Our crews send tools, spare parts and samples between work sites that have no road between them.
We need a hexacopter that carries such goods in a closed cargo case slung beneath it.

1. Volume: 300 a year, each with its case.
2. Payload: 6 kg inside the case, with room for a parcel of 260 x 190 x 180 mm.
3. Mass: no more than 15 kg at take-off with the full payload.
4. Width: it must pass our van's 1.2 m door with the propellers on.
5. Endurance: nine minutes of hover with the full payload on one six-cell lithium pack, 22.2 V nominal, to suit our chargers. Crews change the pack without tools, and one disconnect cuts all power.
6. Lift: at least 1.5 times the full take-off weight with the pack at nominal voltage.
7. Hanging load: it may swing 20° from plumb in any direction without striking the aircraft. Every point it hangs from must stand a proof pull of 300 N.
8. Landing: without the case, it touches down at 0.7 m/s on level ground unharmed. It must also be able to stand with the case still hooked on.
9. Spares: motors bolt to a 30 mm circle with four M4 screws, and the flight controller to a 30.5 mm square with M3, as in our stores.
10. Piloting: it holds position by satellite and shows the pilot the view ahead.
11. Repair: a damaged arm can be changed on its own with hand tools.
12. Without cargo, it carries a spare pack.
13. Use is in dry weather only.

The maker has machining, sheet-metal, moulding, casting, extrusion, printing, laminate and electronics suppliers, and does its own assembly.

**Design reasoning**

**What six rotors must lift**

1. At the 15 kg limit each rotor hovers at 15 x 9.81 / 6 = 24.5 N, and gives 37 N at 1.5 times the weight. I budget 6.5 kg empty. The pieces add up to about 7.9 kg, so I work with 13.9 kg at take-off, or 22.7 N a rotor. One rotor at its current limit gives an estimated 50 N. That is the load case for arm and motor.

2. Propellers are 13 inch, with motors on a 355 mm radius. The span is 2 x (355 + 164.6) = 1,039 mm, and neighbouring discs stand 26 mm apart. Fifteen-inch propellers would just pass the door, at 1,193 mm, and hover on less power. Their motors would sit at 406 mm, and the longer arms would bend twice as far. I accept the higher disc loading.

**Driving the propellers**

3. Each propeller sits directly on an outrunner; a reduction would add bearings and wear without need. Hover takes an estimated 0.55 N m at 6,100 rpm. The stator gives about 18.3 mN m an ampere: 0.82 N m lasting at 45 A, and 1.19 at the controller's 65 A. The 37 N case needs 0.55 x 37 / 22.7 = 0.90 N m, for moments only.

4. Two 686 bearings carry the shaft in a turned aluminium base. Two spring pins drive the hub and a flanged M6 lock nut clamps it. The base has the 30 mm bolt circle.

**Arms that come off singly**

5. Six arms of 8 mm phenolic laminate lie between a 2.5 mm lower plate and a 2 mm aluminium clamp plate. Each enters a slot in a central key and is held by at least three M4 bolts. One-piece arms and centre would be lighter, but one crash would scrap the lot.

6. Where the root arch ends, the arm is 26 mm wide and 192 mm from the motor: 50 x 192 / (26 x 8² / 6) = 35 MPa. At the outer bolt holes it is 41 MPa if the plates give no help. Phenolic insulates the many leads on it and lets radio pass. It is far less stiff than carbon laminate. At about 8 GPa the tip rises at least 50 x 192³ / (3 x 8,000 x 1,109) = 13 mm at full thrust. This is the frame's main weakness.

7. The clamp plate is aluminium because the six speed controllers lie on it. They lose an estimated 32 W together.

**Battery, sling and legs under one belly**

8. The 2.25 kg pack slides from the rear onto a tray on four 54 mm pillars. On top it would raise the landed aircraft's centre of mass by some 32 mm and take the spare pack's place. The sling's pull goes through tray and pillars, past the cells.

9. Four equal 179 mm cords carry the case. A single cord would let it spin and tip. Hanging plumb and loaded, each lifts (6 + 1.4) x 9.81 / 4 = 18 N. The tray's eyes are turned 21° from the aircraft's axes; unturned, they would foul the short legs.

10. Tall skids beside the case lose. At 20° its floor, 606 mm below the swing centre, moves 207 mm sideways, so skids would have to stand over 300 mm out on each side, under the propellers. Instead, four 3 mm strips of 7075-T6 spread the feet to 402 x 347 mm. They flex 22.5 mm before four short legs touch. That takes an estimated 78 N on each. The knee, 26 mm wide, then has 78 x 118 / (26 x 3² / 6) = 236 MPa, about half of yield.

11. With the case hooked on, the aircraft stands on its lid. The short legs are 30 mm high and clear the lid's handle by 5 mm.

**A light case**

12. Thin plywood panels are bonded into 1.5 mm aluminium profiles, with nylon corners and blind rivets. A moulded shell of 310 x 230 x 220 mm would need a large mould for 300 a year. Rivets close on metal or on washers, never on bare wood.

**How the pieces are made**

- Laminate plates, key and arms: drilled and routed, with rounded inside corners for the cutter.
- Clamp plate, tray and landing legs: laser-cut. The clamp plate's clinch holes are drilled; the legs are bent at 15 mm inside radius.
- Motor bases, bell caps, flux rings, shafts, standoffs, pillars and short legs: turned, with milling where needed.
- Mast foot: milled from bar. Power board: etched and reflowed.
- Propellers (900 of each hand) and case corners (1,200 of each kind): injection-moulded. The propellers' hubs have draft.
- Camera bracket, puck, antenna holder, socket holder and lid handle: printed in nylon powder, as 300 of each don't justify moulds.
- Case profiles and wire covers: extruded and sawn.
- Case panels and battery pad: laser-cut. Other pads and liners: die-cut.
- Bought: stators, magnets, bearings, mast tube, other electronics, battery, straps, eye bolts, links, hinges, latches and side handles.

**Leads**

- Two 8 AWG leads run from the pack through one anti-spark plug at the rear to the power board.
- Three 14 AWG leads run along each arm under a cover, with a keyed plug at the root.
- Leads to camera and mast have loops, so that the top plate lifts 120 mm while plugged in.

**Order of assembly and service**

1. Build and try the power stage on the clamp plate.
2. Lay key and arms on the lower plate, add the power stage, and bolt through with standoffs, landing legs and pillars.
3. Build and balance the motors; fit them, then the covers. Tape down the radios, arming button and buzzer.
4. Fit camera, mast, pad and straps to the top plate, plug their leads and screw it down.
5. Hang the tray, with eyes and straps, by the short legs' screws.
6. Set the landing call at 5 Ah left, and check rotation and failsafes before fitting the propellers.
7. Build the case, slide in the pack, close the links and proof-load the sling.

To change an arm, lift the top plate, unplug the motor and take out three bolts from below. On the four oblique arms these also free a landing leg. The two side arms have two pillar bolts each as well, on the clamp plate; there the pack comes out first, and a short key reaches the inner bolt over the tray. The two rear arms' inner bolts also lie over pack and tray, and are reached in the same way. The case is opened only on the ground, unhooked.

**Check against the brief**

1. 300 a year: processes chosen for it; not costed.
2. Payload 6 kg: hover takes 0.55 of the lasting 0.82 N m; the case's floor and bonds are to be tested. Parcel: met, as the inside is 286 x 213 x 203 mm between the lid's stays, between liners and under the lid's rivets.
3. Take-off mass: met, about 13.9 kg, though 1.4 kg over my own budget.
4. Width: met, 1,039 mm.
5. Nine minutes: to be tested. At 116 to 127 A it uses 17.4 to 19 Ah of 25, which leaves at least 24%. With four cells in parallel instead of five the pack would be 0.45 kg lighter, but 18 of its 20 Ah might go: it would be down to a tenth, where a fifth is usual, and an empty pack drops aircraft and load. The flight controller calls the pilot to land at 5 Ah left. One six-cell pack of 22.2 V nominal, tool-free change and single plug: met.
6. Lift: to be tested. Estimated 1.78 times the weight at 22.2 V; the battery's 300 A sets the limit.
7. Swing of 20°: to be tested. By estimate the case clears the legs by 25 mm, but the cords clear them by only 6. With 20° forward and sideways together, a cord may brush a leg. If one touches within the 20°, the tray's eyes must move farther from the short legs. Proof pull: to be tested, above all at the case's thin rim.
8. Landing: the legs take 4 x ½ x 78 x 0.0225 = 3.51 J. Less 1.44 J for the sinking weight of 6.53 kg, that is 0.80 m/s: met by calculation. With knees 22 mm wide the legs would bear only 70 N each and stop 0.72 m/s, too near 0.7 to trust to an estimate. With the spare pack it is only 0.60 m/s before the short legs touch and take the rest: to be drop-tested, and the landing legs made stiffer should that do harm. Standing on the case: met on level ground only, as the short legs stand on just 176 x 84 mm. On a slope it could topple with its propellers turning, so this stays open: the buyer must say whether level ground is enough, and until then the crews' instructions must allow landings on the case there only. Even there a short leg comes down just 44 mm inside the lid's edge, with the cords slack, so whether a pilot can hit the lid is to be tested. If he can't, the lid must be larger; for slopes, the short legs must stand wider too.
9. Bolt patterns: met, with four M4 on a 30 mm circle and four M3 on a 30.5 mm square.
10. Satellite receiver, compass and forward camera: fitted; position hold to be tested.
11. Arm change: met.
12. Spare pack: to be tested. A pad and two 530 mm straps hold it, with its 145 mm side across. The straps' slots are 150 mm apart, so that the straps run straight down beside it. At 122 mm it would overhang the slots by 10 mm a side, and the straps would run out under its edges.
13. Dry weather: met; the electronics are open to rain.

Other weak spots: arm flexing may disturb the flight control, so it needs a test before release, and thicker arms if it does. Opened while hanging, the lid would hit a landing leg, so it stays latched. The lower plate is too thin to carry a landing leg alone, and relies on the arm above it.

design.py (build123d, millimetres) builds the pieces and their assembly, and ends with product, the parts list, where each made piece names the folder of its shop programs. Its other words: bodies: what moves as one, the first standing still; joins: how the copies of a body hold; joints: a tree, each at 0 in the pose drawn; cables: drawn only; order: each copy with the way it comes from, and how far; show: about six seconds of the product at work; stands: false if it is held, hung or bolted down; slings: cloth or cord fast to two bodies; carries: the load of its use; yearly: how many are made in a year; spec: the ratings, loads, sizes and flows of such a product; drives: what moves each axis; tools: tool points with their payload; balances: it walks, flies, swims or balances. Part 1 of 3:

FILE: design.py
"""Hexacopter for a load of 5 to 6 kg, with its cargo case on a four-cord sling."""

import functools
import math

from build123d import *


# Heights of the aircraft count from the upper face of the arms; forward is -y.
DECK = 464.9  # that face above the floor
MOTOR_R = 355
ARM_ANGLES = (240, 180, 120, 60, 0, 300)  # rotors 1 to 6; the odd ones turn anticlockwise
BLADE_ANGLES = (-2, 60, 3, 61, -2, 60)
M3_CLEAR, M4_CLEAR, RIVET_HOLE = 3.2, 4.2, 3.2
ROUGH_PLAY = 0.4  # added to holes that are printed or laser-cut

ARM_T, LOWER_T, CLAMP_T, TOP_T, STANDOFF_H = 8, 2.5, 2, 3, 23
BELLY_Z = -ARM_T - LOWER_T
ROOF_Z = CLAMP_T + STANDOFF_H
TOP_Z = ROOF_Z + TOP_T
POINT_W, CORNER_R = 34, 3
TOP_R, LOWER_R, CLAMP_R = 151, 150, 148
NOTCH_R, FRONT_NOTCH_R, ARCH_R = 110, 130, 107
TONGUE_W, TONGUE_END = 56, 154
STANDOFF_R, STANDOFF_D, STANDOFF_THREAD = 108.5, 7, 9
INNER_R, INNER_ANGLES = 60, (30, 150, 210, 330)  # standoffs under the battery pad
ROOT_BOLTS = ((139, 9.5), (139, -9.5))
PRESS_NUT_HOLE, STUD_HOLE, COUNTERSINK_D = 5.4, 3, 6.8  # M4 clinch nut, M3 clinch stud, M3 countersunk screw
STACK_PITCH, VENT_D = 30.5, 26  # 30.5 mm flight controller pattern
KEY_R, KEY_BORE_R, KEY_SLOT_W, KEY_SLOT_DEPTH, KEY_PLAY = 72, 52, 12, 10, 0.1
ROOT_WINDOW = ((78, 36), (101, 24))
CLAMP_WINDOW = ((86, 16), (101, 16))
EDGE_BREAK = 0.3  # on the clamp plate's outline, vent and windows, from both faces

# Arms
ARM_ROOT_W, ARM_NECK_W, ARM_NECK_R, ARM_CHAMFER = 26, 20, 324, 1
PAD_W, PAD_FROM, PAD_TO, TIP_R, TIP_W = 40, 340, 374, 394, 16
TIP_WINDOW = ((372, 12), (388, 4.5))
MOTOR_PCD, PAD_HOLE_D = 30, 10  # four M4 on a 30 mm circle
FOOT_OUTLINE, FOOT_T = ((371, 17), (392, 7)), 4
COVER_FROM, COVER_L, COVER_W, COVER_H, COVER_WALL, COVER_R = 167, 110, 13.5, 7.5, 1, 1.5
COVER_SLIT = 4  # in its floor

# Motor, stator 42 x 20, 12 slots and 14 poles
BASE_D, BASE_FOOT_D, BASE_H, BASE_CONE_H = 47, 40, 6, 3
BASE_WINDOW_R, BASE_LEG_W, LEAD_NOTCH_W = (11.5, 19.5), 8.5, 13
TUBE_D, TUBE_SHOULDER_D, TUBE_BORE, TUBE_MOUTH_D = 16, 19, 11.5, 13.6
BEARING_BORE, BEARING_D, BEARING_W = 6, 13, 5  # 686
BEARING_Z = (4.5, 22.7)
TUBE_TOP = BEARING_Z[1] + BEARING_W
STATOR_D, STATOR_H, STATOR_Z, SLOTS, POLES = 42, 20, 9.5, 12, 14
YOKE_D, TOOTH_W, SHOE_R, COIL_END = 21, 3.2, 19.2, 3
AIR_GAP, MAGNET_T, MAGNET_H, MAGNET_ARC, BOND = 0.25, 1.5, 20, 19, 0.03
BELL_D, RING_Z, RING_H = 49.5, 8.5, 23
RING_BORE = STATOR_D + 2 * (AIR_GAP + MAGNET_T)  # leaves 2 of steel, which carry the magnets' flux under 1.7 T
CAP_Z = RING_Z + RING_H
SPIGOT_H, SPIGOT_BORE, RIM_H, CONE_H, SEAT_D, SEAT_Z = 2, 43, 2.5, 4.5, 24, 37
COIL_ROOM_R, COIL_ROOM_STEPS = 20, ((10.5, 0.7), (12, 1.8))  # a groove in the cap over the coils, shallow beside the drive pins; each step's inner radius and depth
SPACER_TOOTH_W, SPACER_TOOTH_H, TOOTH_GAP_R = 2.2, 2, (18.5, 26.5)  # on the spigot's end, one between each two magnets
SPOKES, SPOKE_W, CAP_WINDOW_R = 6, 4, (13, 21)
PRESS, LIGHT_PRESS, LEAD_IN = 0.03, 0.015, 0.3
SHIM_T, RETAINER_T = 0.3, 1  # the shim is picked, from 0.1 to 0.5, to take out the end play
COLLAR_D, CAP_BORE, PROP_SEAT_D, THREAD_Z, SHAFT_TOP, SHAFT_TAP = 8, 7, 5.95, 48, 60, 7
KNURL_L = 3  # of the cap's seat on the shaft; the rest is a ground pilot
DOWEL_D, DOWEL_L, DOWEL_DEPTH, DOWEL_R, DOWEL_ANGLE = 3, 8, 4, 9, 30

HUB_D, HUB_H, HUB_BORE, BLADES = 25, 13, 6, 3
HUB_POCKETS, HUB_POCKET_D, HUB_POCKET_H, HUB_CORE_D, HUB_PARTING, HUB_DRAFT = 8, 3.6, 10, 5.4, 2.8, 0.012
BLADE = (  # radius; y and z of the leading edge; y and z of the trailing edge; thickness
    (8, 8, 10, -8, 5, 4.2),
    (17, 12, 12.5, -11.2, 3.8, 4.2),
    (29, 16, 15.5, -13.5, 2, 4),
    (44, 18.2, 17, -14.5, 1.5, 3.6),
    (62, 19, 16.2, -13.7, 2.4, 3.2),
    (82, 18.7, 14.6, -11.9, 3.6, 2.8),
    (102, 17.3, 13, -9.9, 4.7, 2.4),
    (120, 15, 11.7, -8.3, 5.8, 2.1),
    (135, 12.9, 10.9, -7.1, 6.6, 1.8),
    (147, 11, 10.4, -6.2, 7.1, 1.6),
    (155, 9, 10.1, -5.7, 7.4, 1.5),
    (160, 6.4, 9.6, -5.4, 7.5, 1.3),
    (163, 2.9, 8.9, -5.3, 7.5, 1.1),
    (164.5, -1, 8.3, -5.2, 7.5, 1),
)
CAMBER, TRAILING_EDGE = 0.4, 0.5  # the first in thicknesses

# Upper straps and pad; the arches are (x, height above the top plate)
STRAP_W, STRAP_T, STRAP_X, STRAP_Y, SLOT_W = 35, 1.5, 75, 52, 3.5  # the slots clear the spare battery's sides
FRONT_ARCH = ((-75, 3), (-92, 24), (-78, 40), (12, 47.1), (75, 12.4))
REAR_ARCH = ((-75, 29), (-50, 40), (0, 43), (50, 31), (75, 7))
FRONT_TAIL = ((-66, 43.2), (12.6, 49.4), (80, 12.4))
REAR_LAP = ((-84, 19), (64, 19), (64, 6), (84, 6), (84, 50), (-84, 50))  # within this outline its free end lies doubled on it
BUCKLES = ((-71, 40.5, 5), (-75, 16, 90))  # x, height, slope
PAD_SIZE = (114, 140, 1)
PAD_NOTCH = 8  # frees each countersunk screw
TOP_WINDOW, TOP_WINDOW_AT = (38, 56), (24, 33)  # under the pad

# Mast, puck and what hangs under the top plate
MAST_Y, MAST_D, MAST_BORE, MAST_L, MAST_SCREW_X = 146, 5, 3.4, 182, 22
MAST_KEY_W, MAST_KEY_H, MAST_HOLE = 1.5, 2, 11  # the plate's hole passes the lead's plug
FLANGE, COLLAR_OD, COLLAR_H = (54, 14, 2.5), 11, 9
PUCK_D, PUCK_TOP_D, PUCK_H, PUCK_FLOOR, PUCK_WALL, PUCK_SCREW_X = 44, 38, 19, 3, 1.5, 15.5
STEM_D, STEM_H, STEM_COLLAR_D, STEM_COLLAR_H = 8, 15, 9.5, 3
SATELLITE_W, SATELLITE_Z, SATELLITE_SOCKET = 22, 8.5, (9, 4.5, 4)
PUCK_Z = ROOF_Z + MAST_L + 1
DIPOLE_L, DIPOLE_D, DIPOLE_Y, DIPOLE_Z, HOLDER, HOLDER_EYE_X = 118, 3, 164, 13, (56, 14, 5), 12
CAMERA_W, CAMERA_Y, CAMERA_Z, CAMERA_SCREW = 19, -111, 12.2, (23.5, -120)  # 19 mm micro camera
BRACKET_T, CHEEK_T = 2.5, 3.5

# Electronics between the plates
BOARD_R, BOARD_T, BOARD_PLUG = 40, 2, (-21, -2)
BOARD_PAD_R, BOARD_PAD_Y, BATTERY_PAD = 35, 3.5, (5.5, 34.5)  # lands on which the leads lie flat
M3_NUT_H, SPACER_H, GROMMET_H, CONTROLLER_T = 4, 4, 5, 1.6
BOARD_Z = CLAMP_T + M3_NUT_H
GROMMET_Z = BOARD_Z + BOARD_T + SPACER_H
CONTROLLER_Z = GROMMET_Z + (GROMMET_H - CONTROLLER_T) / 2
ESC_FROM, ESC_SIZE, ESC_Y, SOCKET_L, PLUG_L, PLUG_W, PLUG_H, PLUG_PITCH = 44, (28, 22, 6), 5, 11, 9, 20, 8, 6.5
CAPACITOR_D, CAPACITOR_L, CAPACITOR_AT = 12.5, 20, (54, -13.5)
INLET_Y, INLET_SIZE, INLET_GRIP, INLET_GROOVE, SUPPLY_D = 88, (30, 20, 13), 14, (4, 2, 1), 6.3  # QS9 socket and plug; its groove's place, width, depth; 8 AWG
SADDLE_L, SADDLE_WALL, SADDLE_BACK, LUG_W, LUG_T, STUD_AT = 14, 2.5, 4, 10, 3, (23, 85)
VIDEO_AT, BUTTON_AT, RECEIVER_AT, BUZZER_AT = (30, 89, 8), (150, 99, -5), (210, 84, 5), (330, 95, -5)  # angle, radius, to the left of that ray

# Battery bay under the lower plate, and its short legs, which stand on the case's lid
PILLAR_AT, PILLAR_D, PILLAR_H, PILLAR_THREAD = (88, 42), 12, 54, 10
TRAY_T, TRAY_FRONT, TRAY_SIDE = 2.5, -85, ((70, -87), (87, -78), (113, 0), (87, 78), (72, 106.5))
TRAY_WINDOW_W, TRAY_WINDOWS = 84, ((-77, -52), (-42, -2), (10, 74))  # from y, to y
TRAY_Z = BELLY_Z - PILLAR_H - TRAY_T
PACK, PACK_Y, TRAY_PAD, PACK_STOP, TRAY_PAD_X = (145, 173, 45), 10, (22, 167, 1), (16, 8, 3), 58
PACK_Z = TRAY_Z + TRAY_T + TRAY_PAD[2]
BELT_W, BELT_X, BELT_Y, BELT_BUCKLE_X, BELT_LAP = 20, (PACK[0] + STRAP_T) / 2, 28, -35, 95
LEG_D, LEG_H, LEG_BORE, LEG_FLOOR, BUMPER_H = 14, 20, 8.2, 5, 10  # together 5 higher than the lid's handle

# Landing legs, on the root bolts of the four oblique arms
GEAR_ARMS, MIRRORED_GEAR_ARMS, GEAR_SKEW = (120, 300), (60, 240), 38  # each turns away from its arm, toward the aircraft's side
GEAR_T, GEAR_BEND_R, GEAR_SLOPE, GEAR_DROP = 3, 15, 45, 100
GEAR_KNEE, GEAR_TOE, GEAR_ROOT_W, GEAR_TIP_W, GEAR_PAD = 24, 18, 26, 12, (15, 33)
GEAR_ANKLE = GEAR_KNEE + GEAR_DROP / math.tan(math.radians(GEAR_SLOPE))
GEAR_REACH = GEAR_ANKLE + GEAR_TOE
TOE_BUMPER_H, TOE_HOLE, TOE_BARB = 6, 5, 0.7

SWING, LEAN, YAW, SLING_RANGE = -18, -1.5, -21, 20
CORD_L, CORD_D, CORD_STRETCH = 179, 3, 2  # all four alike, from the eye bolt to the clip
APEX_Z, SLING_DROP = 164, 386  # where the cords' lines meet, and from there to the lid
SLING_EYE_AT, EYE_R, EYE_WIRE, EYE_H = (98, 38), 6.25, 3.5, 9.5  # M4 eye bolts
CLIP_R, CLIP_WIRE, CLIP_SPAN, CLIP_GATE = 6, 3, 17, (6, 9)  # 3 mm quick link; its gate nut across flats and long

CASE_W, CASE_D, CASE_H, LID_H = 310, 230, 220, 20
SEAM = CASE_H - LID_H
PROFILE_T, PROFILE_R, POST_W, RAIL_H, RAIL_FLANGE, CASE_RIM_H, LID_FLANGE = 1.5, 6, 20, 14, 18, 12, 19
BEAD_W, BEAD_GROOVE_R = 3, 0.5  # a groove sets off a bead on each side of the seam
END_GAP = 0.4  # left between a sawn profile and its post
RIM_TONGUE = (2, 3)  # its distance from the outer face, its height
WALL_T, FLOOR_T, LID_PANEL_T, PANEL_INSET, LINER_T = 2, 3, 3, 6.5, 5
CORNER_T, CORNER_L, CORNER_H, BOTTOM_CORNER = 2, 32, 25, (42, 30, 16)  # bottom: length, height, height of its tails
POST_RIVET, RAIL_RIVET, RIM_RIVET, LID_RIVET = (13, 19), (33, 9.5), (26, 7), (26, 12)  # from the corner, from the edge
TAIL_ROOM, BACKING_D, BACKING_T = 7, 9, 0.5  # a blind rivet's tail lies on metal, in a hole of the plywood, or on a washer
HINGE_X, HINGE_L, HINGE_RIVET_X, KNUCKLE_R, LEAF_T, LID_OPEN = 95, 40, 12, 2.2, 1, 100
LID_SIDE_RIVET = 9
STAY_D, STAY_EYE_D, STAY_LOOP = 2, 8, (13, 11, 72)  # half width, distance from the outer face, drop
CASE_EYE_Y, EYE_PLATE, EYE_RIVET_Y, EYE_LUG_OUT, EYE_LUG_T, EYE_LUG_HOLE = 65, (28, 10, 2), 9.5, 5.5, 3, 5
LATCH_Y, LATCH_RIVET_Y, LATCH_PIVOT = -30, 11, 4.5
SIDE_HANDLE_Z, SIDE_PLATE, SIDE_RIVETS, BAIL = SEAM - 38, (92, 30, 1.5), (39, 8), (76, 46, 6)
GRIP_BASE, GRIP_W, GRIP_SPAN, GRIP_H, GRIP_T, GRIP_RIVET_X = (108, 36, 3.5), 28, 88, 25, 5, 48.5
CROWN_W, CROWN_H = 12, 1  # the raised band along the grip

ON_BASE = (Align.CENTER, Align.CENTER, Align.MIN)
FROM_X = (Align.MIN, Align.CENTER, Align.MIN)
FROM_Y = (Align.CENTER, Align.MIN, Align.MIN)


def polar(radius, angle, across=0):
    """The point at that radius and angle, moved to the left of its ray by across."""
    c, s = math.cos(math.radians(angle)), math.sin(math.radians(angle))
    return radius * c - across * s, radius * s + across * c


def both_sides(points):
    """A closed outline from the points of its upper half."""
    return [*[(x, -y) for x, y in points], *reversed(points)]


def square(x, y):
    return [(i * x, j * y) for i in (-1, 1) for j in (-1, 1)]


STANDOFFS = [polar(STANDOFF_R, a) for a in ARM_ANGLES]
INNER_STANDOFFS = [polar(INNER_R, a) for a in INNER_ANGLES]
ROOT_HOLES = [polar(r, a, y) for a in ARM_ANGLES for r, y in ROOT_BOLTS]
SIDE_ROOT_HOLES = [polar(r, a, y) for a in ARM_ANGLES if a not in GEAR_ARMS + MIRRORED_GEAR_ARMS for r, y in ROOT_BOLTS]
GEAR_ROOT_HOLES = [spot for spot in ROOT_HOLES if spot not in SIDE_ROOT_HOLES]
STACK_HOLES = square(STACK_PITCH / 2, STACK_PITCH / 2)
MOTOR_HOLES = [polar(MOTOR_PCD / 2, a) for a in (45, 135, 225, 315)]
DOWELS = [polar(DOWEL_R, DOWEL_ANGLE + a) for a in (0, 180)]
PILLARS = square(*PILLAR_AT)
SLING_HOLES = [polar(x, YAW, y) for x, y in square(*SLING_EYE_AT)]
STUDS = [(side * STUD_AT[0], STUD_AT[1]) for side in (-1, 1)]
MAST_SCREWS = [(x, MAST_Y) for x in (-MAST_SCREW_X, MAST_SCREW_X)]
CAMERA_SCREWS = [(side * CAMERA_SCREW[0], CAMERA_SCREW[1]) for side in (-1, 1)]


def turned(points):
    """A lathe section (radius, z), to be revolved about z."""
    with BuildSketch(Plane.XZ) as section:
        Polygon(*points, align=None)
    return section.sketch


def rounded(points, radius):
    with BuildSketch() as outline:
        Polygon(*points, align=None)
        fillet(outline.vertices(), radius)
    return outline.sketch


def star(point_r, notch_r, front_notch_r=None):
    """Six blunt points with an arc between each two."""
    with BuildSketch() as outline:
        with BuildLine():
            for a in range(0, 360, 60):
                deepest = front_notch_r if front_notch_r and a == 240 else notch_r
                Line(polar(point_r, a, -POINT_W / 2), polar(point_r, a, POINT_W / 2))
                ThreePointArc(polar(point_r, a, POINT_W / 2), polar(deepest, a + 30), polar(point_r, a + 60, -POINT_W / 2))
        make_face()
    return outline.sketch


def spoke_windows(radii, count, spoke_w, first_spoke, corner_r):
    """The openings between the spokes of a wheel."""
    with BuildSketch() as windows:
        Circle(radii[1])
        Circle(radii[0], mode=Mode.SUBTRACT)
        with PolarLocations(radii[1] / 2, count, first_spoke):
            Rectangle(radii[1] + 2, spoke_w, mode=Mode.SUBTRACT)
        fillet([v for v in windows.vertices() if abs(v.Y) > 1e-3], corner_r)
    return windows.sketch


# Frame


def make_top_plate():
    with BuildPart() as plate:
        with BuildSketch() as outline:
            add(star(TOP_R, NOTCH_R, FRONT_NOTCH_R))
            Rectangle(TONGUE_W, TONGUE_END, align=(Align.CENTER, Align.MIN))
            fillet(outline.vertices(), CORNER_R)
            with Locations(square(STRAP_X, STRAP_Y)):
                SlotOverall(STRAP_W + SLOT_W + 1, SLOT_W, rotation=90, mode=Mode.SUBTRACT)
            with Locations(square(*TOP_WINDOW_AT)):
                RectangleRounded(*TOP_WINDOW, 6, mode=Mode.SUBTRACT)
        extrude(amount=TOP_T)
        with Locations((0, 0, TOP_T)):
            with Locations(STANDOFFS + MAST_SCREWS + CAMERA_SCREWS):
                Hole(M3_CLEAR / 2)
            with Locations(INNER_STANDOFFS):
                CounterSinkHole(M3_CLEAR / 2, COUNTERSINK_D / 2, counter_sink_angle=90)
            with Locations((0, MAST_Y)):
                Hole(MAST_HOLE / 2)
    return plate.part


def make_clamp_plate():
    with BuildPart() as plate:
        with BuildSketch() as outline:
            add(star(CLAMP_R, ARCH_R))
            fillet(outline.vertices(), CORNER_R)
            Circle(VENT_D / 2, mode=Mode.SUBTRACT)
            with PolarLocations(0, len(ARM_ANGLES)):
                add(rounded(both_sides(CLAMP_WINDOW), CORNER_R), mode=Mode.SUBTRACT)
        extrude(amount=CLAMP_T)
        for spots, d in ((STANDOFFS + INNER_STANDOFFS + PILLARS, M4_CLEAR + ROUGH_PLAY), (ROOT_HOLES, PRESS_NUT_HOLE), (STUDS, STUD_HOLE), (STACK_HOLES, M3_CLEAR)):
            with Locations(spots):
                Hole(d / 2)
    return plate.part


def make_lower_plate():
    with BuildPart() as plate:
        with BuildSketch() as outline:
            add(star(LOWER_R, NOTCH_R))
            fillet(outline.vertices(), CORNER_R)
            with PolarLocations(0, len(ARM_ANGLES)):
                add(rounded(both_sides(ROOT_WINDOW), CORNER_R), mode=Mode.SUBTRACT)
        extrude(amount=LOWER_T)
        with Locations(STANDOFFS + INNER_STANDOFFS + ROOT_HOLES + PILLARS):
            Hole(M4_CLEAR / 2)
    return plate.part


def make_root_key():
    """The ring that the six arm roots push into."""
    with BuildPart() as key:
        with BuildSketch() as outline:
            RegularPolygon(KEY_R, len(ARM_ANGLES), major_radius=False, rotation=30)
            with PolarLocations(KEY_R, len(ARM_ANGLES)):
                Rectangle(2 * KEY_SLOT_DEPTH, KEY_SLOT_W, mode=Mode.SUBTRACT)
            fillet(outline.vertices(), CORNER_R)
            Circle(KEY_BORE_R, mode=Mode.SUBTRACT)
        extrude(amount=ARM_T)
        with Locations(INNER_STANDOFFS):
            Hole(M4_CLEAR / 2)
    return key.part


ARM_HOLES = [(STANDOFF_R, 0), *ROOT_BOLTS, *both_sides([PILLAR_AT]), *[(MOTOR_R + x, y) for x, y in MOTOR_HOLES]]


def make_arm():
    """Along +x from the aircraft's centre. Neighbouring roots meet flank to flank and form an arch. All six are alike; the two at the sides carry the pillars."""
    arch = ARCH_R - ARM_ROOT_W
    arch_end = (polar(ARCH_R + arch, 30)[0], ARM_ROOT_W / 2)
    flank = [polar(r, 30, -KEY_PLAY) for r in ((KEY_R - KEY_PLAY / 2) / math.cos(math.radians(30)), ARCH_R)]
    tongue_x, tongue_y = KEY_R - KEY_SLOT_DEPTH + 0.5, (KEY_SLOT_W - KEY_PLAY) / 2
    with BuildPart() as arm:
        with BuildSketch() as outline:
            with BuildLine():
                Polyline((tongue_x, 0), (tongue_x, tongue_y), (KEY_R, tongue_y), *flank)
                RadiusArc(flank[1], arch_end, -arch)
                Polyline(arch_end, (ARM_NECK_R, ARM_NECK_W / 2), (PAD_FROM, PAD_W / 2), (PAD_TO, PAD_W / 2), (TIP_R, TIP_W / 2), (TIP_R, 0))
                mirror(about=Plane.XZ)
            make_face()
            fillet([v for v in outline.vertices() if abs(v.Y) > 1 and abs(v.X - arch_end[0]) > 1], CORNER_R)
            add(rounded(both_sides(ROOT_WINDOW), CORNER_R), mode=Mode.SUBTRACT)
            add(rounded(both_sides(TIP_WINDOW), CORNER_R), mode=Mode.SUBTRACT)
        extrude(amount=ARM_T)
        chamfer(arm.faces().sort_by(Axis.Z)[-1].outer_wire().edges(), ARM_CHAMFER)
        with Locations(ARM_HOLES):
            Hole(M4_CLEAR / 2)
        with Locations((MOTOR_R, 0)):
            Hole(PAD_HOLE_D / 2)
    return arm.part


def make_standoff():
    """M4 below, for the bolt through the plates; M3 above. It is knurled, to be held while they are turned."""
    with BuildPart() as standoff:
        Cylinder(STANDOFF_D / 2, STANDOFF_H, align=ON_BASE)
        chamfer(standoff.edges().filter_by(GeomType.CIRCLE), LEAD_IN)
        Cylinder(2.5 / 2, STANDOFF_H, align=ON_BASE, mode=Mode.SUBTRACT)
        Cylinder(3.3 / 2, STANDOFF_THREAD + 3, align=ON_BASE, mode=Mode.SUBTRACT)
        Cylinder(4 / 2, STANDOFF_THREAD, align=ON_BASE, mode=Mode.SUBTRACT)
        with Locations((0, 0, STANDOFF_H)):
            Hole(3 / 2, STANDOFF_THREAD)
    return standoff.part


def cover_section():
    """Slit below, so that it springs over leads that already have their plug."""
    with BuildSketch() as section:
        RectangleRounded(COVER_W, COVER_H, COVER_R)
        RectangleRounded(COVER_W - 2 * COVER_WALL, COVER_H - 2 * COVER_WALL, COVER_R - COVER_WALL, mode=Mode.SUBTRACT)
        Rectangle(COVER_SLIT, COVER_H, align=(Align.CENTER, Align.MAX), mode=Mode.SUBTRACT)
    return section.sketch


def make_wire_cover():
    with BuildPart() as cover:
        extrude(Plane.YZ * cover_section(), COVER_L)
    return cover.part


def make_arm_foot():
    with BuildPart() as foot:
        extrude(rounded(both_sides(FOOT_OUTLINE), CORNER_R), FOOT_T, dir=(0, 0, 1))
    return foot.part


def make_battery_pad():
    with BuildPart() as pad:
        with BuildSketch():
            RectangleRounded(*PAD_SIZE[:2], 8)
            with Locations([(x + math.copysign(PAD_NOTCH, x), y) for x, y in INNER_STANDOFFS]):
                SlotCenterToCenter(2 * PAD_NOTCH, PAD_NOTCH, mode=Mode.SUBTRACT)
        extrude(amount=PAD_SIZE[2])
    return pad.part


# Battery bay. A landing on the case goes from the short legs through the pillars into the frame, past the battery; so does the sling's pull


def make_pillar():
    """M4 in both ends; knurled, like the standoffs."""
    with BuildPart() as pillar:
        Cylinder(PILLAR_D / 2, PILLAR_H, align=ON_BASE)
        chamfer(pillar.edges().filter_by(GeomType.CIRCLE), LEAD_IN)
        with Locations(Rot(180, 0, 0), Pos(0, 0, PILLAR_H)):
            Hole(3.3 / 2, PILLAR_THREAD + 3)
            Hole(4 / 2, PILLAR_THREAD)
    return pillar.part


def make_tray():
    """The battery slides onto it from the rear. Its windows cool the cells and take the straps' buckles."""
    left_side = [(-x, y) for x, y in reversed(TRAY_SIDE)]
    with BuildPart() as tray:
        with BuildSketch() as outline:
            with BuildLine():
                Polyline(*TRAY_SIDE, *left_side)
                ThreePointArc(left_side[-1], (0, TRAY_FRONT), TRAY_SIDE[0])
            make_face()
            fillet(outline.vertices(), 2 * CORNER_R)
            for front, rear in TRAY_WINDOWS:
                with Locations((0, (front + rear) / 2)):
                    RectangleRounded(TRAY_WINDOW_W, rear - front, CORNER_R, mode=Mode.SUBTRACT)
            with Locations(square((PACK[0] + SLOT_W) / 2, BELT_Y)):
                SlotOverall(BELT_W + SLOT_W + 1, SLOT_W, rotation=90, mode=Mode.SUBTRACT)
        extrude(amount=TRAY_T)
        with Locations(PILLARS + SLING_HOLES):
            Hole((M4_CLEAR + ROUGH_PLAY) / 2)
    return tray.part


def rubber_strip(length, width, thickness):
    with BuildPart() as strip:
        with BuildSketch():
            RectangleRounded(length, width, 2)
        extrude(amount=thickness)
    return strip.part


def make_tray_pad():
    return rubber_strip(*TRAY_PAD)


def make_battery_stop():
    return rubber_strip(*PACK_STOP)


def make_leg():
    """Screwed through the tray into a pillar; the bumper's stem then shuts its bore. z = 0 is its lower end."""
    with BuildPart() as leg:
        Cylinder(LEG_D / 2, LEG_H, align=ON_BASE)
        chamfer(leg.edges().filter_by(GeomType.CIRCLE), LEAD_IN)
        with Locations(Rot(180, 0, 0)):
            CounterBoreHole(M4_CLEAR / 2, LEG_BORE / 2, LEG_H - LEG_FLOOR)
    return leg.part


# Landing legs. They flex in a landing on the ground, and the short legs end their stroke


def gear_outline(knee, ankle, toe):
    """A landing leg's outline and holes, with its two bends and its bumper at these distances from the middle of its bolts."""
    along, across = GEAR_PAD[0] / 2, GEAR_PAD[1] / 2
    pad = [polar(x, -GEAR_SKEW, y) for x, y in ((-along, across), (-along, -across), (along, -across))]
    with BuildSketch() as outline:
        Polygon(*pad, *both_sides([(knee, GEAR_ROOT_W / 2), (ankle, GEAR_TIP_W / 2), (toe + GEAR_TIP_W / 2, GEAR_TIP_W / 2)]), align=None)
        fillet([v for v in outline.vertices() if not knee - 1 < v.X < toe], GEAR_TIP_W / 2 - 1)
        with Locations([polar(0, -GEAR_SKEW, y) for r, y in ROOT_BOLTS]):
            Circle((M4_CLEAR + ROUGH_PLAY) / 2, mode=Mode.SUBTRACT)
        with Locations((toe, 0)):
            Circle(TOE_HOLE / 2, mode=Mode.SUBTRACT)
    return outline.sketch


def make_landing_leg():
    """A tapered strip along +x, bent down at the knee and level again at the ankle. z = 0 bears on the lower plate."""
    high, low = -GEAR_T / 2, -GEAR_DROP - GEAR_T / 2
    with BuildPart() as leg:
        with BuildLine(Plane.XZ):
            FilletPolyline((-GEAR_PAD[1], high), (GEAR_KNEE, high), (GEAR_ANKLE, low), (GEAR_REACH + GEAR_TIP_W, low), radius=GEAR_BEND_R + GEAR_T / 2)
        with BuildSketch(Plane.YZ.offset(-GEAR_PAD[1])):
            with Locations((0, high)):
                Rectangle(2 * GEAR_PAD[1], GEAR_T)
        sweep()
        extrude(gear_outline(GEAR_KNEE, GEAR_ANKLE, GEAR_REACH), 2 * GEAR_DROP, both=True, mode=Mode.INTERSECT)
    return leg.part


def make_mirrored_landing_leg():
    return mirror(make_landing_leg(), Plane.XZ)


# Motor and propeller


def base_section():
    """The motor base's outside from its underside up, and its bore from the top down."""
    r, c = (BEARING_D - LIGHT_PRESS) / 2, LEAD_IN
    outside = [(BASE_FOOT_D / 2, 0), (BASE_D / 2, BASE_CONE_H), (BASE_D / 2, BASE_H), (TUBE_SHOULDER_D / 2, BASE_H), (TUBE_SHOULDER_D / 2, STATOR_Z),
               (TUBE_D / 2 - BOND, STATOR_Z), (TUBE_D / 2 - BOND, TUBE_TOP - c), (TUBE_D / 2 - BOND - c, TUBE_TOP)]
    bore = [(r + c, TUBE_TOP), (r, TUBE_TOP - c), (r, BEARING_Z[1]), (TUBE_BORE / 2, BEARING_Z[1]), (TUBE_BORE / 2, BEARING_Z[0] + BEARING_W),
            (r, BEARING_Z[0] + BEARING_W), (r, BEARING_Z[0]), (TUBE_MOUTH_D / 2, BEARING_Z[0] - c), (TUBE_MOUTH_D / 2, 0)]
    return outside, bore


def base_openings():
    """Three cooling windows, and toward -x the notch for the leads."""
    with BuildSketch() as openings:
        add(spoke_windows(BASE_WINDOW_R, 4, BASE_LEG_W, 45, 2.5).faces().sort_by(Axis.X)[1:])
        with Locations((-BASE_WINDOW_R[0], 0)):
            RectangleRounded(BASE_D / 2, LEAD_NOTCH_W, 4, align=(Align.MAX, Align.CENTER))
    return openings.sketch


def make_motor_base():
    outside, bore = base_section()
    with BuildPart() as base:
        revolve(turned(outside + bore), Axis.Z)
        extrude(base_openings(), BASE_H, dir=(0, 0, 1), mode=Mode.SUBTRACT)
        with Locations(MOTOR_HOLES):
            Hole(4 / 2)
    return base.part


def cap_windows():
    return spoke_windows(CAP_WINDOW_R, SPOKES, SPOKE_W, 30, 2.5)


def tooth_gaps():
    return spoke_windows(TOOTH_GAP_R, POLES, SPACER_TOOTH_W, 180 / POLES, 2.5)


def make_bell_cap():
    """z = 0 is the shoulder that sits on the flux ring. The magnets stop on the spigot's end, and its teeth hold their pitch."""
    spigot, top, low, c = RING_BORE / 2 - BOND, SEAT_Z - CAP_Z, -SPIGOT_H - SPACER_TOOTH_H, LEAD_IN
    with BuildPart() as cap:
        revolve(turned([(CAP_BORE / 2 + c, 0), (SPIGOT_BORE / 2, 0), (SPIGOT_BORE / 2, low), (spigot - c, low), (spigot, low + c), (spigot, 0),
                        (BELL_D / 2, 0), (BELL_D / 2, RIM_H - 0.5), (BELL_D / 2 - 0.5, RIM_H), (SEAT_D / 2, CONE_H), (SEAT_D / 2, top),
                        (CAP_BORE / 2, top), (CAP_BORE / 2, c)]), Axis.Z)
        for inner_r, depth in COIL_ROOM_STEPS:
            with BuildSketch():
                Circle(COIL_ROOM_R)
                Circle(inner_r, mode=Mode.SUBTRACT)
            extrude(amount=depth, mode=Mode.SUBTRACT)
        extrude(cap_windows(), top, dir=(0, 0, 1), mode=Mode.SUBTRACT)
        extrude(Plane.XY.offset(low) * tooth_gaps(), SPACER_TOOTH_H, dir=(0, 0, 1), mode=Mode.SUBTRACT)
        with Locations([(x, y, top) for x, y in DOWELS]):
            Hole(DOWEL_D / 2, DOWEL_DEPTH)
    return cap.part


def make_flux_ring():
    with BuildPart() as ring:
        with BuildSketch():
            Circle(BELL_D / 2)
            Circle(RING_BORE / 2, mode=Mode.SUBTRACT)
        extrude(amount=RING_H)
        chamfer(ring.edges().group_by(Axis.Z)[-1].sort_by(SortBy.RADIUS)[0], LEAD_IN)
    return ring.part


def make_motor_shaft():
    """Journal, collar, knurled press seat for the cap, propeller seat and M6 thread; M3 in its lower end."""
    low, collar, c = BEARING_Z[0], TUBE_TOP + SHIM_T, LEAD_IN
    r, seat = BEARING_BORE / 2, (CAP_BORE + PRESS) / 2
    with BuildPart() as shaft:
        revolve(turned([(0, low + SHAFT_TAP + 3), (1.25, low + SHAFT_TAP + 2.25), (1.25, low + SHAFT_TAP), (1.5, low + SHAFT_TAP), (1.5, low),
                        (r - c, low), (r, low + c), (r, collar), (COLLAR_D / 2, collar), (COLLAR_D / 2, CAP_Z), (seat, CAP_Z),
                        (seat, SEAT_Z - 0.5 - c), (seat - c, SEAT_Z - 0.5), (PROP_SEAT_D / 2, SEAT_Z - 0.5), (PROP_SEAT_D / 2, THREAD_Z), (3, THREAD_Z),
                        (3, SHAFT_TOP - 0.7), (2.3, SHAFT_TOP), (1.25, SHAFT_TOP), (0, SHAFT_TOP - 2.2)]), Axis.Z)
    return shaft.part


def aerofoil(row, hand, u):
    """A point of a blade's section. u runs from -1 at the trailing edge along the face, round the nose at 0, and back over the top to 1."""
    x, lead_y, lead_z, trail_y, trail_z, thickness = row
    along = u * u
    camber = 4 * CAMBER * thickness * along * (1 - along)
    half = 1.3 * thickness * u * (1 - along) + TRAILING_EDGE / 2 * u**3
    return x, hand * (lead_y + (trail_y - lead_y) * along), lead_z + (trail_z - lead_z) * along + camber + half


def blade_section(row, hand):
    steps = [k / 6 for k in range(-6, 7)]
    points = [aerofoil(row, hand, u) for u in steps]
    return Face(Wire([Edge.make_spline(points, parameters=steps), Edge.make_line(points[-1], points[0])]))


@functools.cache
def blade(hand, angle=0):
    with BuildPart() as body:
        loft([Rot(0, 0, angle) * blade_section(row, hand) for row in BLADE])
    return body.part


@functools.cache
def propeller_blank(hand):
    """Three blades on a hub that is cored from below. Its pockets are alike, so that any opposite two take the cap's drive pins; two go through."""
    blades, draft = [blade(hand, 360 * k / BLADES) for k in range(BLADES)], HUB_DRAFT * HUB_POCKET_H
    blind = [polar(DOWEL_R, DOWEL_ANGLE + 360 * k / HUB_POCKETS) for k in range(HUB_POCKETS) if 2 * k % HUB_POCKETS]
    with BuildPart() as prop:
        revolve(turned([(HUB_CORE_D / 2, 0), (HUB_D / 2, 0), (HUB_D / 2, HUB_PARTING), (HUB_D / 2 - HUB_DRAFT * (HUB_H - HUB_PARTING), HUB_H),
                        (0, HUB_H), (0, HUB_POCKET_H), (HUB_CORE_D / 2 - draft, HUB_POCKET_H)]), Axis.Z)
        add(blades)
        for spots, depth in ((DOWELS, HUB_H), (blind, HUB_POCKET_H)):
            with Locations(spots):
                Cone(HUB_POCKET_D / 2, HUB_POCKET_D / 2 - HUB_DRAFT * depth, depth, align=ON_BASE, mode=Mode.SUBTRACT)
    return prop.part


def propeller(hand):
    blank = propeller_blank(hand)
    with BuildPart() as prop:
        add(blank)
        Hole(HUB_BORE / 2)
    return prop.part


def make_propeller_ccw():
    return propeller(1)


def make_propeller_cw():
    return propeller(-1)


@functools.cache
def make_stator_core():
    with BuildPart() as core:
        with BuildSketch():
            Circle(YOKE_D / 2)
            with PolarLocations(0, SLOTS):
                Polygon(*both_sides([(YOKE_D / 4, TOOTH_W / 2), (SHOE_R, TOOTH_W / 2), (SHOE_R, 4.4), (STATOR_D / 2 + 1, 4.4)]), align=None)
            Circle(STATOR_D / 2, mode=Mode.INTERSECT)
            Circle(TUBE_D / 2, mode=Mode.SUBTRACT)
        extrude(amount=STATOR_H)
    return core.part


def make_winding():
    """Twelve coils, the cross-overs under them, and the sleeved lead-out toward -x."""
    with BuildPart() as coil:
        with BuildSketch(Plane.YZ.offset(YOKE_D / 2 + 0.5)):
            with Locations((0, STATOR_H / 2)):
                RectangleRounded(5.4, STATOR_H + 2 * COIL_END - 2, 1.5)
        with BuildSketch(Plane.YZ.offset(SHOE_R - 0.1)):
            with Locations((0, STATOR_H / 2)):
                RectangleRounded(9.4, STATOR_H + 2 * COIL_END, 3)
        loft()
        Box(STATOR_D, TOOTH_W + 0.1, STATOR_H, align=ON_BASE, mode=Mode.SUBTRACT)
    with BuildPart() as winding:
        revolve(turned([(10, -COIL_END), (12, -COIL_END), (12, -1), (10, -1)]), Axis.Z)
        with PolarLocations(0, SLOTS):
            add(coil.part)
        with Locations((-16.5, 0, 0.2 - STATOR_Z)):
            Box(4, 10.6, STATOR_Z - 1.5, align=ON_BASE)
    return winding.part


def make_magnet():
    outer = RING_BORE / 2 - BOND
    with BuildPart() as magnet:
        revolve(turned([(outer - MAGNET_T + BOND, 0), (outer, 0), (outer, MAGNET_H), (outer - MAGNET_T + BOND, MAGNET_H)]), Axis.Z, MAGNET_ARC)
    return magnet.part


# Mast and camera


def make_mast():
    """Notched across both ends in one line, for the keys that give the compass its heading."""
    with BuildPart() as mast:
        Cylinder(MAST_D / 2, MAST_L, align=ON_BASE)
        Hole(MAST_BORE / 2)
        with Locations((0, 0, 0), (0, 0, MAST_L)):
            Box(2 * MAST_D, MAST_KEY_W + 0.2, 2 * MAST_KEY_H + 1, mode=Mode.SUBTRACT)
    return mast.part


def make_mast_foot():
    """The mast is bonded into its collar, and two screws hold it on the top plate."""
    with BuildPart() as foot:
        with BuildSketch():
            SlotOverall(*FLANGE[:2])
        extrude(amount=FLANGE[2])
        Cylinder(COLLAR_OD / 2, COLLAR_H, align=ON_BASE)
        Hole((MAST_D + 0.1) / 2)
        chamfer(foot.edges().group_by(Axis.Z)[-1], 2 * LEAD_IN)
        with Locations([(x, 0) for x, y in MAST_SCREWS]):
            Hole(M3_CLEAR / 2)
    return foot.part


def make_puck_base():
    """Two keys in its stem enter the mast's notches. A square nest holds the module, with room for its plug beneath."""
    lip, seat, collar = PUCK_D / 2 - PUCK_WALL - 0.6, (MAST_D + ROUGH_PLAY) / 2, STEM_COLLAR_H - STEM_H
    with BuildPart() as base:
        revolve(turned([(seat, -STEM_H), (STEM_COLLAR_D / 2, -STEM_H), (STEM_COLLAR_D / 2, collar), (STEM_D / 2, collar + 1), (STEM_D / 2, -1.5), (STEM_D / 2 + 1.5, 0),
                        (PUCK_D / 2 - 1.5, 0), (PUCK_D / 2, 1.5), (PUCK_D / 2, PUCK_FLOOR), (lip, PUCK_FLOOR), (lip, PUCK_FLOOR + 1), (0, PUCK_FLOOR + 1),
                        (0, -1), (seat, -1)]), Axis.Z)
        with Locations((0, 0, -1)):
            Box(MAST_D + 1, MAST_KEY_W, 2 * MAST_KEY_H)
        with BuildSketch(Plane.XY.offset(PUCK_FLOOR)):
            Rectangle(SATELLITE_W + 3, SATELLITE_W + 3)
            Rectangle(SATELLITE_W - 3, SATELLITE_W - 3, mode=Mode.SUBTRACT)
        extrude(amount=SATELLITE_Z + 1.5 - PUCK_FLOOR)
        with Locations((0, 0, SATELLITE_Z)):
            Box(SATELLITE_W + ROUGH_PLAY, SATELLITE_W + ROUGH_PLAY, PUCK_H, align=ON_BASE, mode=Mode.SUBTRACT)
        Hole(MAST_BORE / 2)
        with Locations((-PUCK_SCREW_X, 0), (PUCK_SCREW_X, 0)):
            Hole((2.3 + ROUGH_PLAY) / 2)
    return base.part


def dome_section(wall):
    with BuildSketch(Plane.XZ) as section:
        Polygon((0, 0), (PUCK_D / 2 - wall, 0), (PUCK_TOP_D / 2 - wall, PUCK_H - PUCK_FLOOR - wall), (0, PUCK_H - PUCK_FLOOR - wall), align=None)
        fillet(section.vertices().group_by(Axis.Y)[-1].sort_by(Axis.X)[-1], 5 - wall)
    return section.sketch


def make_puck_dome():
    with BuildPart() as dome:
        revolve(dome_section(0), Axis.Z)
        revolve(dome_section(PUCK_WALL), Axis.Z, mode=Mode.SUBTRACT)
        with Locations((-PUCK_SCREW_X, 0, 1), (PUCK_SCREW_X, 0, 1)):
            Cylinder(2.5, PUCK_H - PUCK_FLOOR - 2.6, align=ON_BASE)
            Cylinder(1.7 / 2, 8, align=ON_BASE, mode=Mode.SUBTRACT)
    return dome.part


def make_antenna_holder():
    """Backs the mast foot."""
    reach, drop = DIPOLE_Y - MAST_Y, ROOF_Z - DIPOLE_Z
    with BuildPart() as holder:
        with BuildSketch():
            RectangleRounded(*HOLDER[:2], CORNER_R)
        extrude(amount=-HOLDER[2])
        with BuildSketch(Plane.YZ.offset(-HOLDER_EYE_X - 2), Plane.YZ.offset(HOLDER_EYE_X - 2)):
            Polygon((0, 0), (0, -HOLDER[2]), (reach - 1.5, -drop - 2.5), (reach + 2, 2 - drop), (HOLDER[1] / 2, 0), align=None)
            with Locations((reach, -drop)):
                Circle(3.2)
                Circle((DIPOLE_D + ROUGH_PLAY) / 2, mode=Mode.SUBTRACT)
        extrude(amount=4)
        Box(MAST_D + 3, MAST_KEY_W, MAST_KEY_H, align=ON_BASE)
        with BuildSketch():
            SlotCenterPoint((0, -HOLDER[1] / 2), (0, 0), MAST_BORE)
        extrude(amount=HOLDER[2], both=True, mode=Mode.SUBTRACT)
        with Locations([(x, 0) for x, y in MAST_SCREWS]):
            Hole((M3_CLEAR + ROUGH_PLAY) / 2)
    return holder.part


def make_camera_bracket():
    """Hangs from the top plate; two screws through its cheeks clamp the camera."""
    drop, ahead = ROOF_Z - CAMERA_Z, CAMERA_SCREW[1] - CAMERA_Y
    with BuildPart() as bracket:
        with BuildSketch():
            with Locations((0, ahead)):
                SlotOverall(2 * CAMERA_SCREW[0] + 11, 11)
            Rectangle(CAMERA_W + 2 * CHEEK_T, 12)
        extrude(amount=-BRACKET_T)
        with BuildSketch(Plane.YZ.offset(CAMERA_W / 2), Plane.YZ.offset(-CAMERA_W / 2 - CHEEK_T)) as cheek:
            Polygon((6, 0), (ahead - 5.5, 0), (ahead - 5.5, -drop - 9), (6, -drop - 9), align=None)
            fillet(cheek.vertices().group_by(Axis.Y)[0], CORNER_R)
            with Locations((0, -drop)):
                Circle((2 + ROUGH_PLAY) / 2, mode=Mode.SUBTRACT)
        extrude(amount=CHEEK_T)
        with Locations([(x, ahead) for x, y in CAMERA_SCREWS]):
            Hole((M3_CLEAR + ROUGH_PLAY) / 2)
    return bracket.part


# Electronics


def make_power_board():
    with BuildPart() as board:
        with BuildSketch():
            RegularPolygon(BOARD_R, len(ARM_ANGLES), major_radius=False, rotation=30)
        extrude(amount=BOARD_T)
        with Locations(STACK_HOLES):
            Hole(M3_CLEAR / 2)
    return board.part

def make_socket_holder():
    """A saddle over the battery socket, whose back lies on y = 0. Its rib takes the plug's pull, and its back wall the push."""
    width, length, height = INLET_SIZE
    groove_y, groove_w, groove_depth = INLET_GROOVE
    with BuildPart() as holder:
        with Locations((0, -SADDLE_BACK)):
            Box(width + 2 * SADDLE_WALL, SADDLE_BACK + SADDLE_L, height + SADDLE_WALL, align=FROM_Y)
        fillet(holder.edges().filter_by(Axis.Y).group_by(Axis.Z)[-1], SADDLE_WALL)
        with BuildSketch():
            with Locations([(x - math.copysign(LUG_W / 2, x), y - INLET_Y) for x, y in STUDS]):
                SlotOverall(2 * LUG_W, LUG_W)
        extrude(amount=LUG_T)
        Box(width + ROUGH_PLAY, length, height, align=FROM_Y, mode=Mode.SUBTRACT)
        with Locations((0, groove_y, height)):
            Box(width + 1, groove_w - ROUGH_PLAY, 2 * groove_depth - ROUGH_PLAY)
        with BuildSketch(Plane.XZ):
            with Locations([(side * BATTERY_PAD[0], 0) for side in (-1, 1)]):
                SlotCenterToCenter(height, SUPPLY_D + ROUGH_PLAY, rotation=90)
        extrude(amount=LUG_W, mode=Mode.SUBTRACT)
        with Locations([(x, y - INLET_Y) for x, y in STUDS]):
            Hole((M3_CLEAR + ROUGH_PLAY) / 2)
    return holder.part


def make_flight_controller():
    with BuildPart() as board:
        with BuildSketch():
            RectangleRounded(STACK_PITCH + 8, STACK_PITCH + 8, 4)
            with Locations(STACK_HOLES):
                Circle(2.1, mode=Mode.SUBTRACT)
        extrude(amount=CONTROLLER_T)
        with Locations((0, 0, CONTROLLER_T)):
            Box(10, 10, 1.4, rotation=(0, 0, 45), align=ON_BASE)  # processor
            with Locations((-9, 5), (9, -5)):
                Box(3, 3, 1, align=ON_BASE)  # gyro, barometer
            with PolarLocations(17, 4):
                Box(4.4, 21, 3.4, align=ON_BASE)  # keyed sockets
    return board.part


def make_speed_controller():
    length, width, height = ESC_SIZE
    with BuildPart() as unit:
        Box(length, width, height - 2.5, align=FROM_X)
        with Locations((0, 0, height - 2.5)):
            Box(7, width - 4, 2.5, align=FROM_X)  # supply and signal terminals
            with Locations([(8, y) for y in (-10, -6, -2, 2, 6, 10)]):
                Box(length - 8, 2, 2.5, align=FROM_X)  # cooling ribs
    return unit.part


def make_capacitor():
    """Lies beside its speed controller, and its legs are bent over onto the supply terminals."""
    with BuildPart() as can:
        with BuildSketch(Plane.YZ):
            Circle(CAPACITOR_D / 2)
        extrude(amount=CAPACITOR_L)
        fillet(can.edges().filter_by(GeomType.CIRCLE), 0.8)
        with BuildSketch():
            for bend_x, y in ((-4.5, 2.5), (-8, -2.5)):
                with BuildLine() as leg:
                    FilletPolyline((1, y), (bend_x, y), (bend_x, CAPACITOR_D), radius=2)
                trace(leg.line, 0.8)
        extrude(amount=CAPACITOR_D / 2 - ESC_SIZE[2], both=True)
    return can.part


def keyed_shell(width, height):
    """A connector's section: two corners are cut, so that it fits one way only."""
    with BuildSketch(Plane.YZ) as shell:
        Rectangle(width, height)
        chamfer(shell.vertices().group_by(Axis.X)[-1], height / 4)
    return shell.sketch


def socket(width, height, length):
    with BuildPart() as housing:
        extrude(keyed_shell(width, height), -length)
        extrude(keyed_shell(width - 2, height - 2), -0.6 * length, mode=Mode.SUBTRACT)
    return housing.part


def plug(width, height, length, socket_length):
    with BuildPart() as housing:
        extrude(keyed_shell(width, height), length)
        extrude(keyed_shell(width - 2 + PRESS, height - 2 + PRESS), 0.5 - 0.6 * socket_length)
    return housing.part


def make_battery_socket():
    width, length, height = INLET_SIZE
    groove_y, groove_w, groove_depth = INLET_GROOVE
    housing = socket(width, height, length)
    with BuildPart() as inlet:
        add(housing)
        with Locations((groove_y - length, 0, height / 2)):
            Box(groove_w, width, 2 * groove_depth, mode=Mode.SUBTRACT)
    return inlet.part


def module(length, width, height):
    """A small sleeved board."""
    with BuildPart() as unit:
        Box(length, width, height, align=ON_BASE)
        fillet(unit.edges().group_by(Axis.Z)[-1], 1)
    return unit.part


def make_video_transmitter():
    with BuildPart() as unit:
        Box(28, 22, 7, align=ON_BASE)
        with Locations([(0, y, 7) for y in (-9, -4.5, 0, 4.5, 9)]):
            Box(24, 2, 3, align=ON_BASE)
        with Locations((14, 0, 4.5)):
            with Locations(Rot(0, 90, 0)):
                Cylinder(2, 16, align=ON_BASE)
                with Locations((0, 0, 16)):
                    Cylinder(5, 14, align=ON_BASE)
    return unit.part


def make_arming_button():
    with BuildPart() as unit:
        Box(12, 11, 10, align=ON_BASE)
        with Locations(Pos(6, 0, 5.5) * Rot(0, 90, 0)):
            Cylinder(3.5, 3, align=ON_BASE)
    return unit.part


def make_buzzer():
    with BuildPart() as unit:
        Box(20, 13, 2, align=ON_BASE)
        with Locations((-3.5, 0)):
            Cylinder(6, 10, align=ON_BASE)
        with Locations((-3.5, 0, 10)):
            Hole(1, 2)
        with BuildSketch(Plane.YZ.offset(10)):  # USB-C socket, for setting up the flight controller
            with Locations((0, 3.5)):
                SlotOverall(8.9, 3.2)
                SlotOverall(8.3, 2.6, mode=Mode.SUBTRACT)
        extrude(amount=-7)
    return unit.part


def make_satellite_module():
    with BuildPart() as unit:
        Box(SATELLITE_W, SATELLITE_W, 3.5, align=ON_BASE)
        Box(18, 18, 8, align=ON_BASE)  # ceramic patch
        Box(*SATELLITE_SOCKET, align=(Align.CENTER, Align.CENTER, Align.MAX))
    return unit.part


def make_camera():
    with BuildPart() as camera:
        Box(CAMERA_W, 15, CAMERA_W)
        fillet(camera.edges().filter_by(Axis.Y), 2)
        with Locations(Rot(90, 0, 0)):
            Cylinder(7, 15, align=ON_BASE)
            with Locations((0, 0, 15)):
                Hole(4.5, 0.8)
        with Locations([Pos(side * CAMERA_W / 2, 0) * Rot(0, side * 90, 0) for side in (-1, 1)]):
            Hole(1, 4)
    return camera.part


def make_battery():
    with BuildPart() as pack:
        Box(*PACK, align=ON_BASE)
        fillet(pack.edges().filter_by(Axis.Z), 8)
    return pack.part


# Straps


def strap_loop(path, radii, width, lap=()):
    """A closed band of webbing about a path in x and z. Within the outline lap it is doubled."""
    with BuildSketch() as middle:
        Polygon(*path, align=None)
        for corner, radius in zip(path, radii):
            fillet(middle.vertices().sort_by_distance((*corner, 0))[0], radius)
    inner, outer, doubled = (offset(middle.face(), k * STRAP_T / 2) for k in (-1, 1, 3))
    with BuildPart() as strap:
        with BuildSketch(Plane.XZ):
            if lap:
                add(doubled)
                Polygon(*lap, align=None, mode=Mode.INTERSECT)
            add(outer)
            add(inner, mode=Mode.SUBTRACT)
        extrude(amount=width / 2, both=True)
    return strap.part


UNDER_PLATE = [(side * STRAP_X, -TOP_T - STRAP_T / 2) for side in (1, -1)]


def make_front_strap():
    loop = strap_loop([*FRONT_ARCH, *UNDER_PLATE], (4, 14, 12, 70, 10, 1.5, 1.5), STRAP_W)
    with BuildPart() as strap:
        add(loop)
        with BuildSketch(Plane.XZ):
            with BuildLine() as tail:
                FilletPolyline(*FRONT_TAIL, radius=72)
            trace(tail.line, 2 * STRAP_T + 0.4)
        extrude(amount=STRAP_W / 2 - 0.5, both=True)
    return strap.part


def make_rear_strap():
    return strap_loop([*REAR_ARCH, *UNDER_PLATE], (12, 60, 60, 70, 5, 1.5, 1.5), STRAP_W, REAR_LAP)


def make_buckle(width):
    with BuildPart() as buckle:
        with BuildSketch(Plane.YZ):
            RectangleRounded(width + 4.4, STRAP_T + 5, 2.5)
            Rectangle(width, STRAP_T + 1, mode=Mode.SUBTRACT)
        extrude(amount=1.5, both=True)
    return buckle.part


def make_belly_strap():
    """Round the battery and straight down through the tray, whose underside is z = 0. There it is drawn through its buckle and laid back."""
    low, high, lap_from = -STRAP_T / 2, PACK_Z - TRAY_Z + PACK[2] + STRAP_T / 2, BELT_BUCKLE_X + 2
    path = [(-BELT_X, low), (BELT_X, low), (BELT_X, high), (-BELT_X, high)]
    lap = [(lap_from, 0), (lap_from, -3 * STRAP_T), (lap_from + BELT_LAP, -3 * STRAP_T), (lap_from + BELT_LAP, 0)]
    return strap_loop(path, [0.9] * len(path), BELT_W, lap)


# Case. A profile lies along x, with its outer face on y = 0 and the case toward +y.


def angle_section(across, up):
    """An angle with a round heel; a negative up turns that leg down."""
    t, way = PROFILE_T, math.copysign(1, up)
    with BuildSketch() as section:
        Polygon((0, 0), (across, 0), (across, way * t), (t, way * t), (t, up), (0, up), align=None)
        fillet(section.vertices().sort_by_distance((t, way * t, 0))[0], PROFILE_R - t)
        fillet(section.vertices().sort_by_distance((0, 0, 0))[0], PROFILE_R)
    return section.sketch


def rim_section():
    """Caps the wall; its tongue enters the lid."""
    t, inner = PROFILE_T, PROFILE_T + WALL_T
    with BuildSketch() as section:
        Polygon((0, -CASE_RIM_H), (t, -CASE_RIM_H), (t, -t), (inner, -t), (inner, RIM_TONGUE[1]), RIM_TONGUE, (RIM_TONGUE[0], 0), (0, 0), align=None)
        with Locations((0, -BEAD_W)):
            Circle(BEAD_GROOVE_R, mode=Mode.SUBTRACT)
    return section.sketch


def lid_section():
    angle = angle_section(LID_FLANGE, -LID_H)
    with BuildSketch() as section:
        add(angle)
        with Locations((0, BEAD_W - LID_H)):
            Circle(BEAD_GROOVE_R, mode=Mode.SUBTRACT)
    return section.sketch


def half_length(span):
    return span / 2 - POST_W - END_GAP


def ends_of(span, from_corner):
    return [side * (span / 2 - from_corner) for side in (-1, 1)]


HINGE_RIVETS = [side * HINGE_X + way * HINGE_RIVET_X for side in (-1, 1) for way in (-1, 1)]
EYE_RIVETS = [side * CASE_EYE_Y + way * EYE_RIVET_Y for side in (-1, 1) for way in (-1, 1)]


def latch_rivets(hand):
    return [hand * LATCH_Y + way * LATCH_RIVET_Y for way in (-1, 1)]


def end_rivets(hand):
    """Two for the latch, and in the middle one for the lid's stay."""
    return [*latch_rivets(hand), 0]


def rail_holes(span):
    """Holes of a profile as (x, z, diameter)."""
    return [(x, RAIL_RIVET[1], RIVET_HOLE) for x in ends_of(span, RAIL_RIVET[0])]


def rim_holes(span, rivets=()):
    return [(x, -RIM_RIVET[1], RIVET_HOLE) for x in (*ends_of(span, RIM_RIVET[0]), *rivets)]


def lid_holes(span, rivets=()):
    """Through the side of a lid rail, and through its top."""
    return [(x, LID_SIDE_RIVET - LID_H, RIVET_HOLE) for x in rivets], [(x, LID_RIVET[1], RIVET_HOLE) for x in ends_of(span, LID_RIVET[0])]


def drilled_profile(section, span, side_holes, top_holes=()):
    """A length between two posts, drilled through its upright leg and through its flange."""
    with BuildPart() as profile:
        extrude(Plane.YZ * section, half_length(span), both=True)
        for x, z, d in side_holes:
            with Locations(Pos(x, 0, z) * Rot(90, 0, 0)):
                Hole(d / 2)
        for x, y, d in top_holes:
            with Locations((x, y)):
                Hole(d / 2)
    return profile.part


def bottom_rail(span):
    return drilled_profile(angle_section(RAIL_FLANGE, RAIL_H), span, rail_holes(span))


def lid_rail(span, rivets=()):
    return drilled_profile(lid_section(), span, *lid_holes(span, rivets))


def make_long_bottom_rail():
    return bottom_rail(CASE_W)


def make_short_bottom_rail():
    return bottom_rail(CASE_D)


def make_front_rim():
    return drilled_profile(rim_section(), CASE_W, rim_holes(CASE_W))


def make_rear_rim():
    return drilled_profile(rim_section(), CASE_W, rim_holes(CASE_W, HINGE_RIVETS))


def make_right_rim():
    return drilled_profile(rim_section(), CASE_D, rim_holes(CASE_D, end_rivets(1) + EYE_RIVETS))


def make_left_rim():
    return mirror(make_right_rim(), Plane.YZ)


def make_front_lid_rail():
    return lid_rail(CASE_W)


def make_rear_lid_rail():
    return lid_rail(CASE_W, HINGE_RIVETS)


def make_right_lid_rail():
    return lid_rail(CASE_D, end_rivets(1))


def make_left_lid_rail():
    return mirror(make_right_lid_rail(), Plane.YZ)


POST_HOLES = (POST_RIVET[1], SEAM - POST_RIVET[1])


def through_both_faces(spots):
    """Places of holes or rivets (from the corner, height) on the faces y = 0 and x = 0 of a corner."""
    return [place for s, z in spots for place in (Pos(s, 0, z) * Rot(90, 0, 0), Pos(0, s, z) * Rot(0, -90, 0))]


def make_corner_post():
    with BuildPart() as post:
        extrude(Plane.XY.offset(PROFILE_R) * angle_section(POST_W, POST_W), SEAM - PROFILE_R, dir=(0, 0, 1))
        with Locations(through_both_faces([(POST_RIVET[0], z) for z in POST_HOLES])):
            Hole(RIVET_HOLE / 2, 2 * PROFILE_T)
    return post.part


def wall(span, passed=(), held=()):
    """Lies flat: x along the case, y its height. It is cut away round the rivets of the corners, and those passed along the rim; the rivets held go through it."""
    top = SEAM - PROFILE_T
    with BuildPart() as panel:
        with BuildSketch():
            with Locations((0, PANEL_INSET)):
                Rectangle(span - 2 * PANEL_INSET, top - PANEL_INSET, align=(Align.CENTER, Align.MIN))
            with Locations([(x, PANEL_INSET) for x in ends_of(span, RAIL_RIVET[0])]):
                SlotCenterToCenter(2 * (RAIL_RIVET[1] - PANEL_INSET), TAIL_ROOM, rotation=90, mode=Mode.SUBTRACT)
            with Locations([(x, top) for x in (*ends_of(span, RIM_RIVET[0]), *passed)]):
                SlotCenterToCenter(2 * (RIM_RIVET[1] - PROFILE_T), TAIL_ROOM, rotation=90, mode=Mode.SUBTRACT)
        extrude(amount=WALL_T)
        with Locations([(x, z) for x in ends_of(span, POST_RIVET[0]) for z in POST_HOLES]):
            Hole(TAIL_ROOM / 2)
        if held:
            with Locations(held):
                Hole((RIVET_HOLE + ROUGH_PLAY) / 2)
    return panel.part


SIDE_PLATE_RIVETS = [(x, SIDE_HANDLE_Z + z) for x, z in square(*SIDE_RIVETS)]
LID_RIVETS = square(CASE_W / 2 - LID_RIVET[0], CASE_D / 2 - LID_RIVET[1]) + square(CASE_W / 2 - LID_RIVET[1], CASE_D / 2 - LID_RIVET[0])
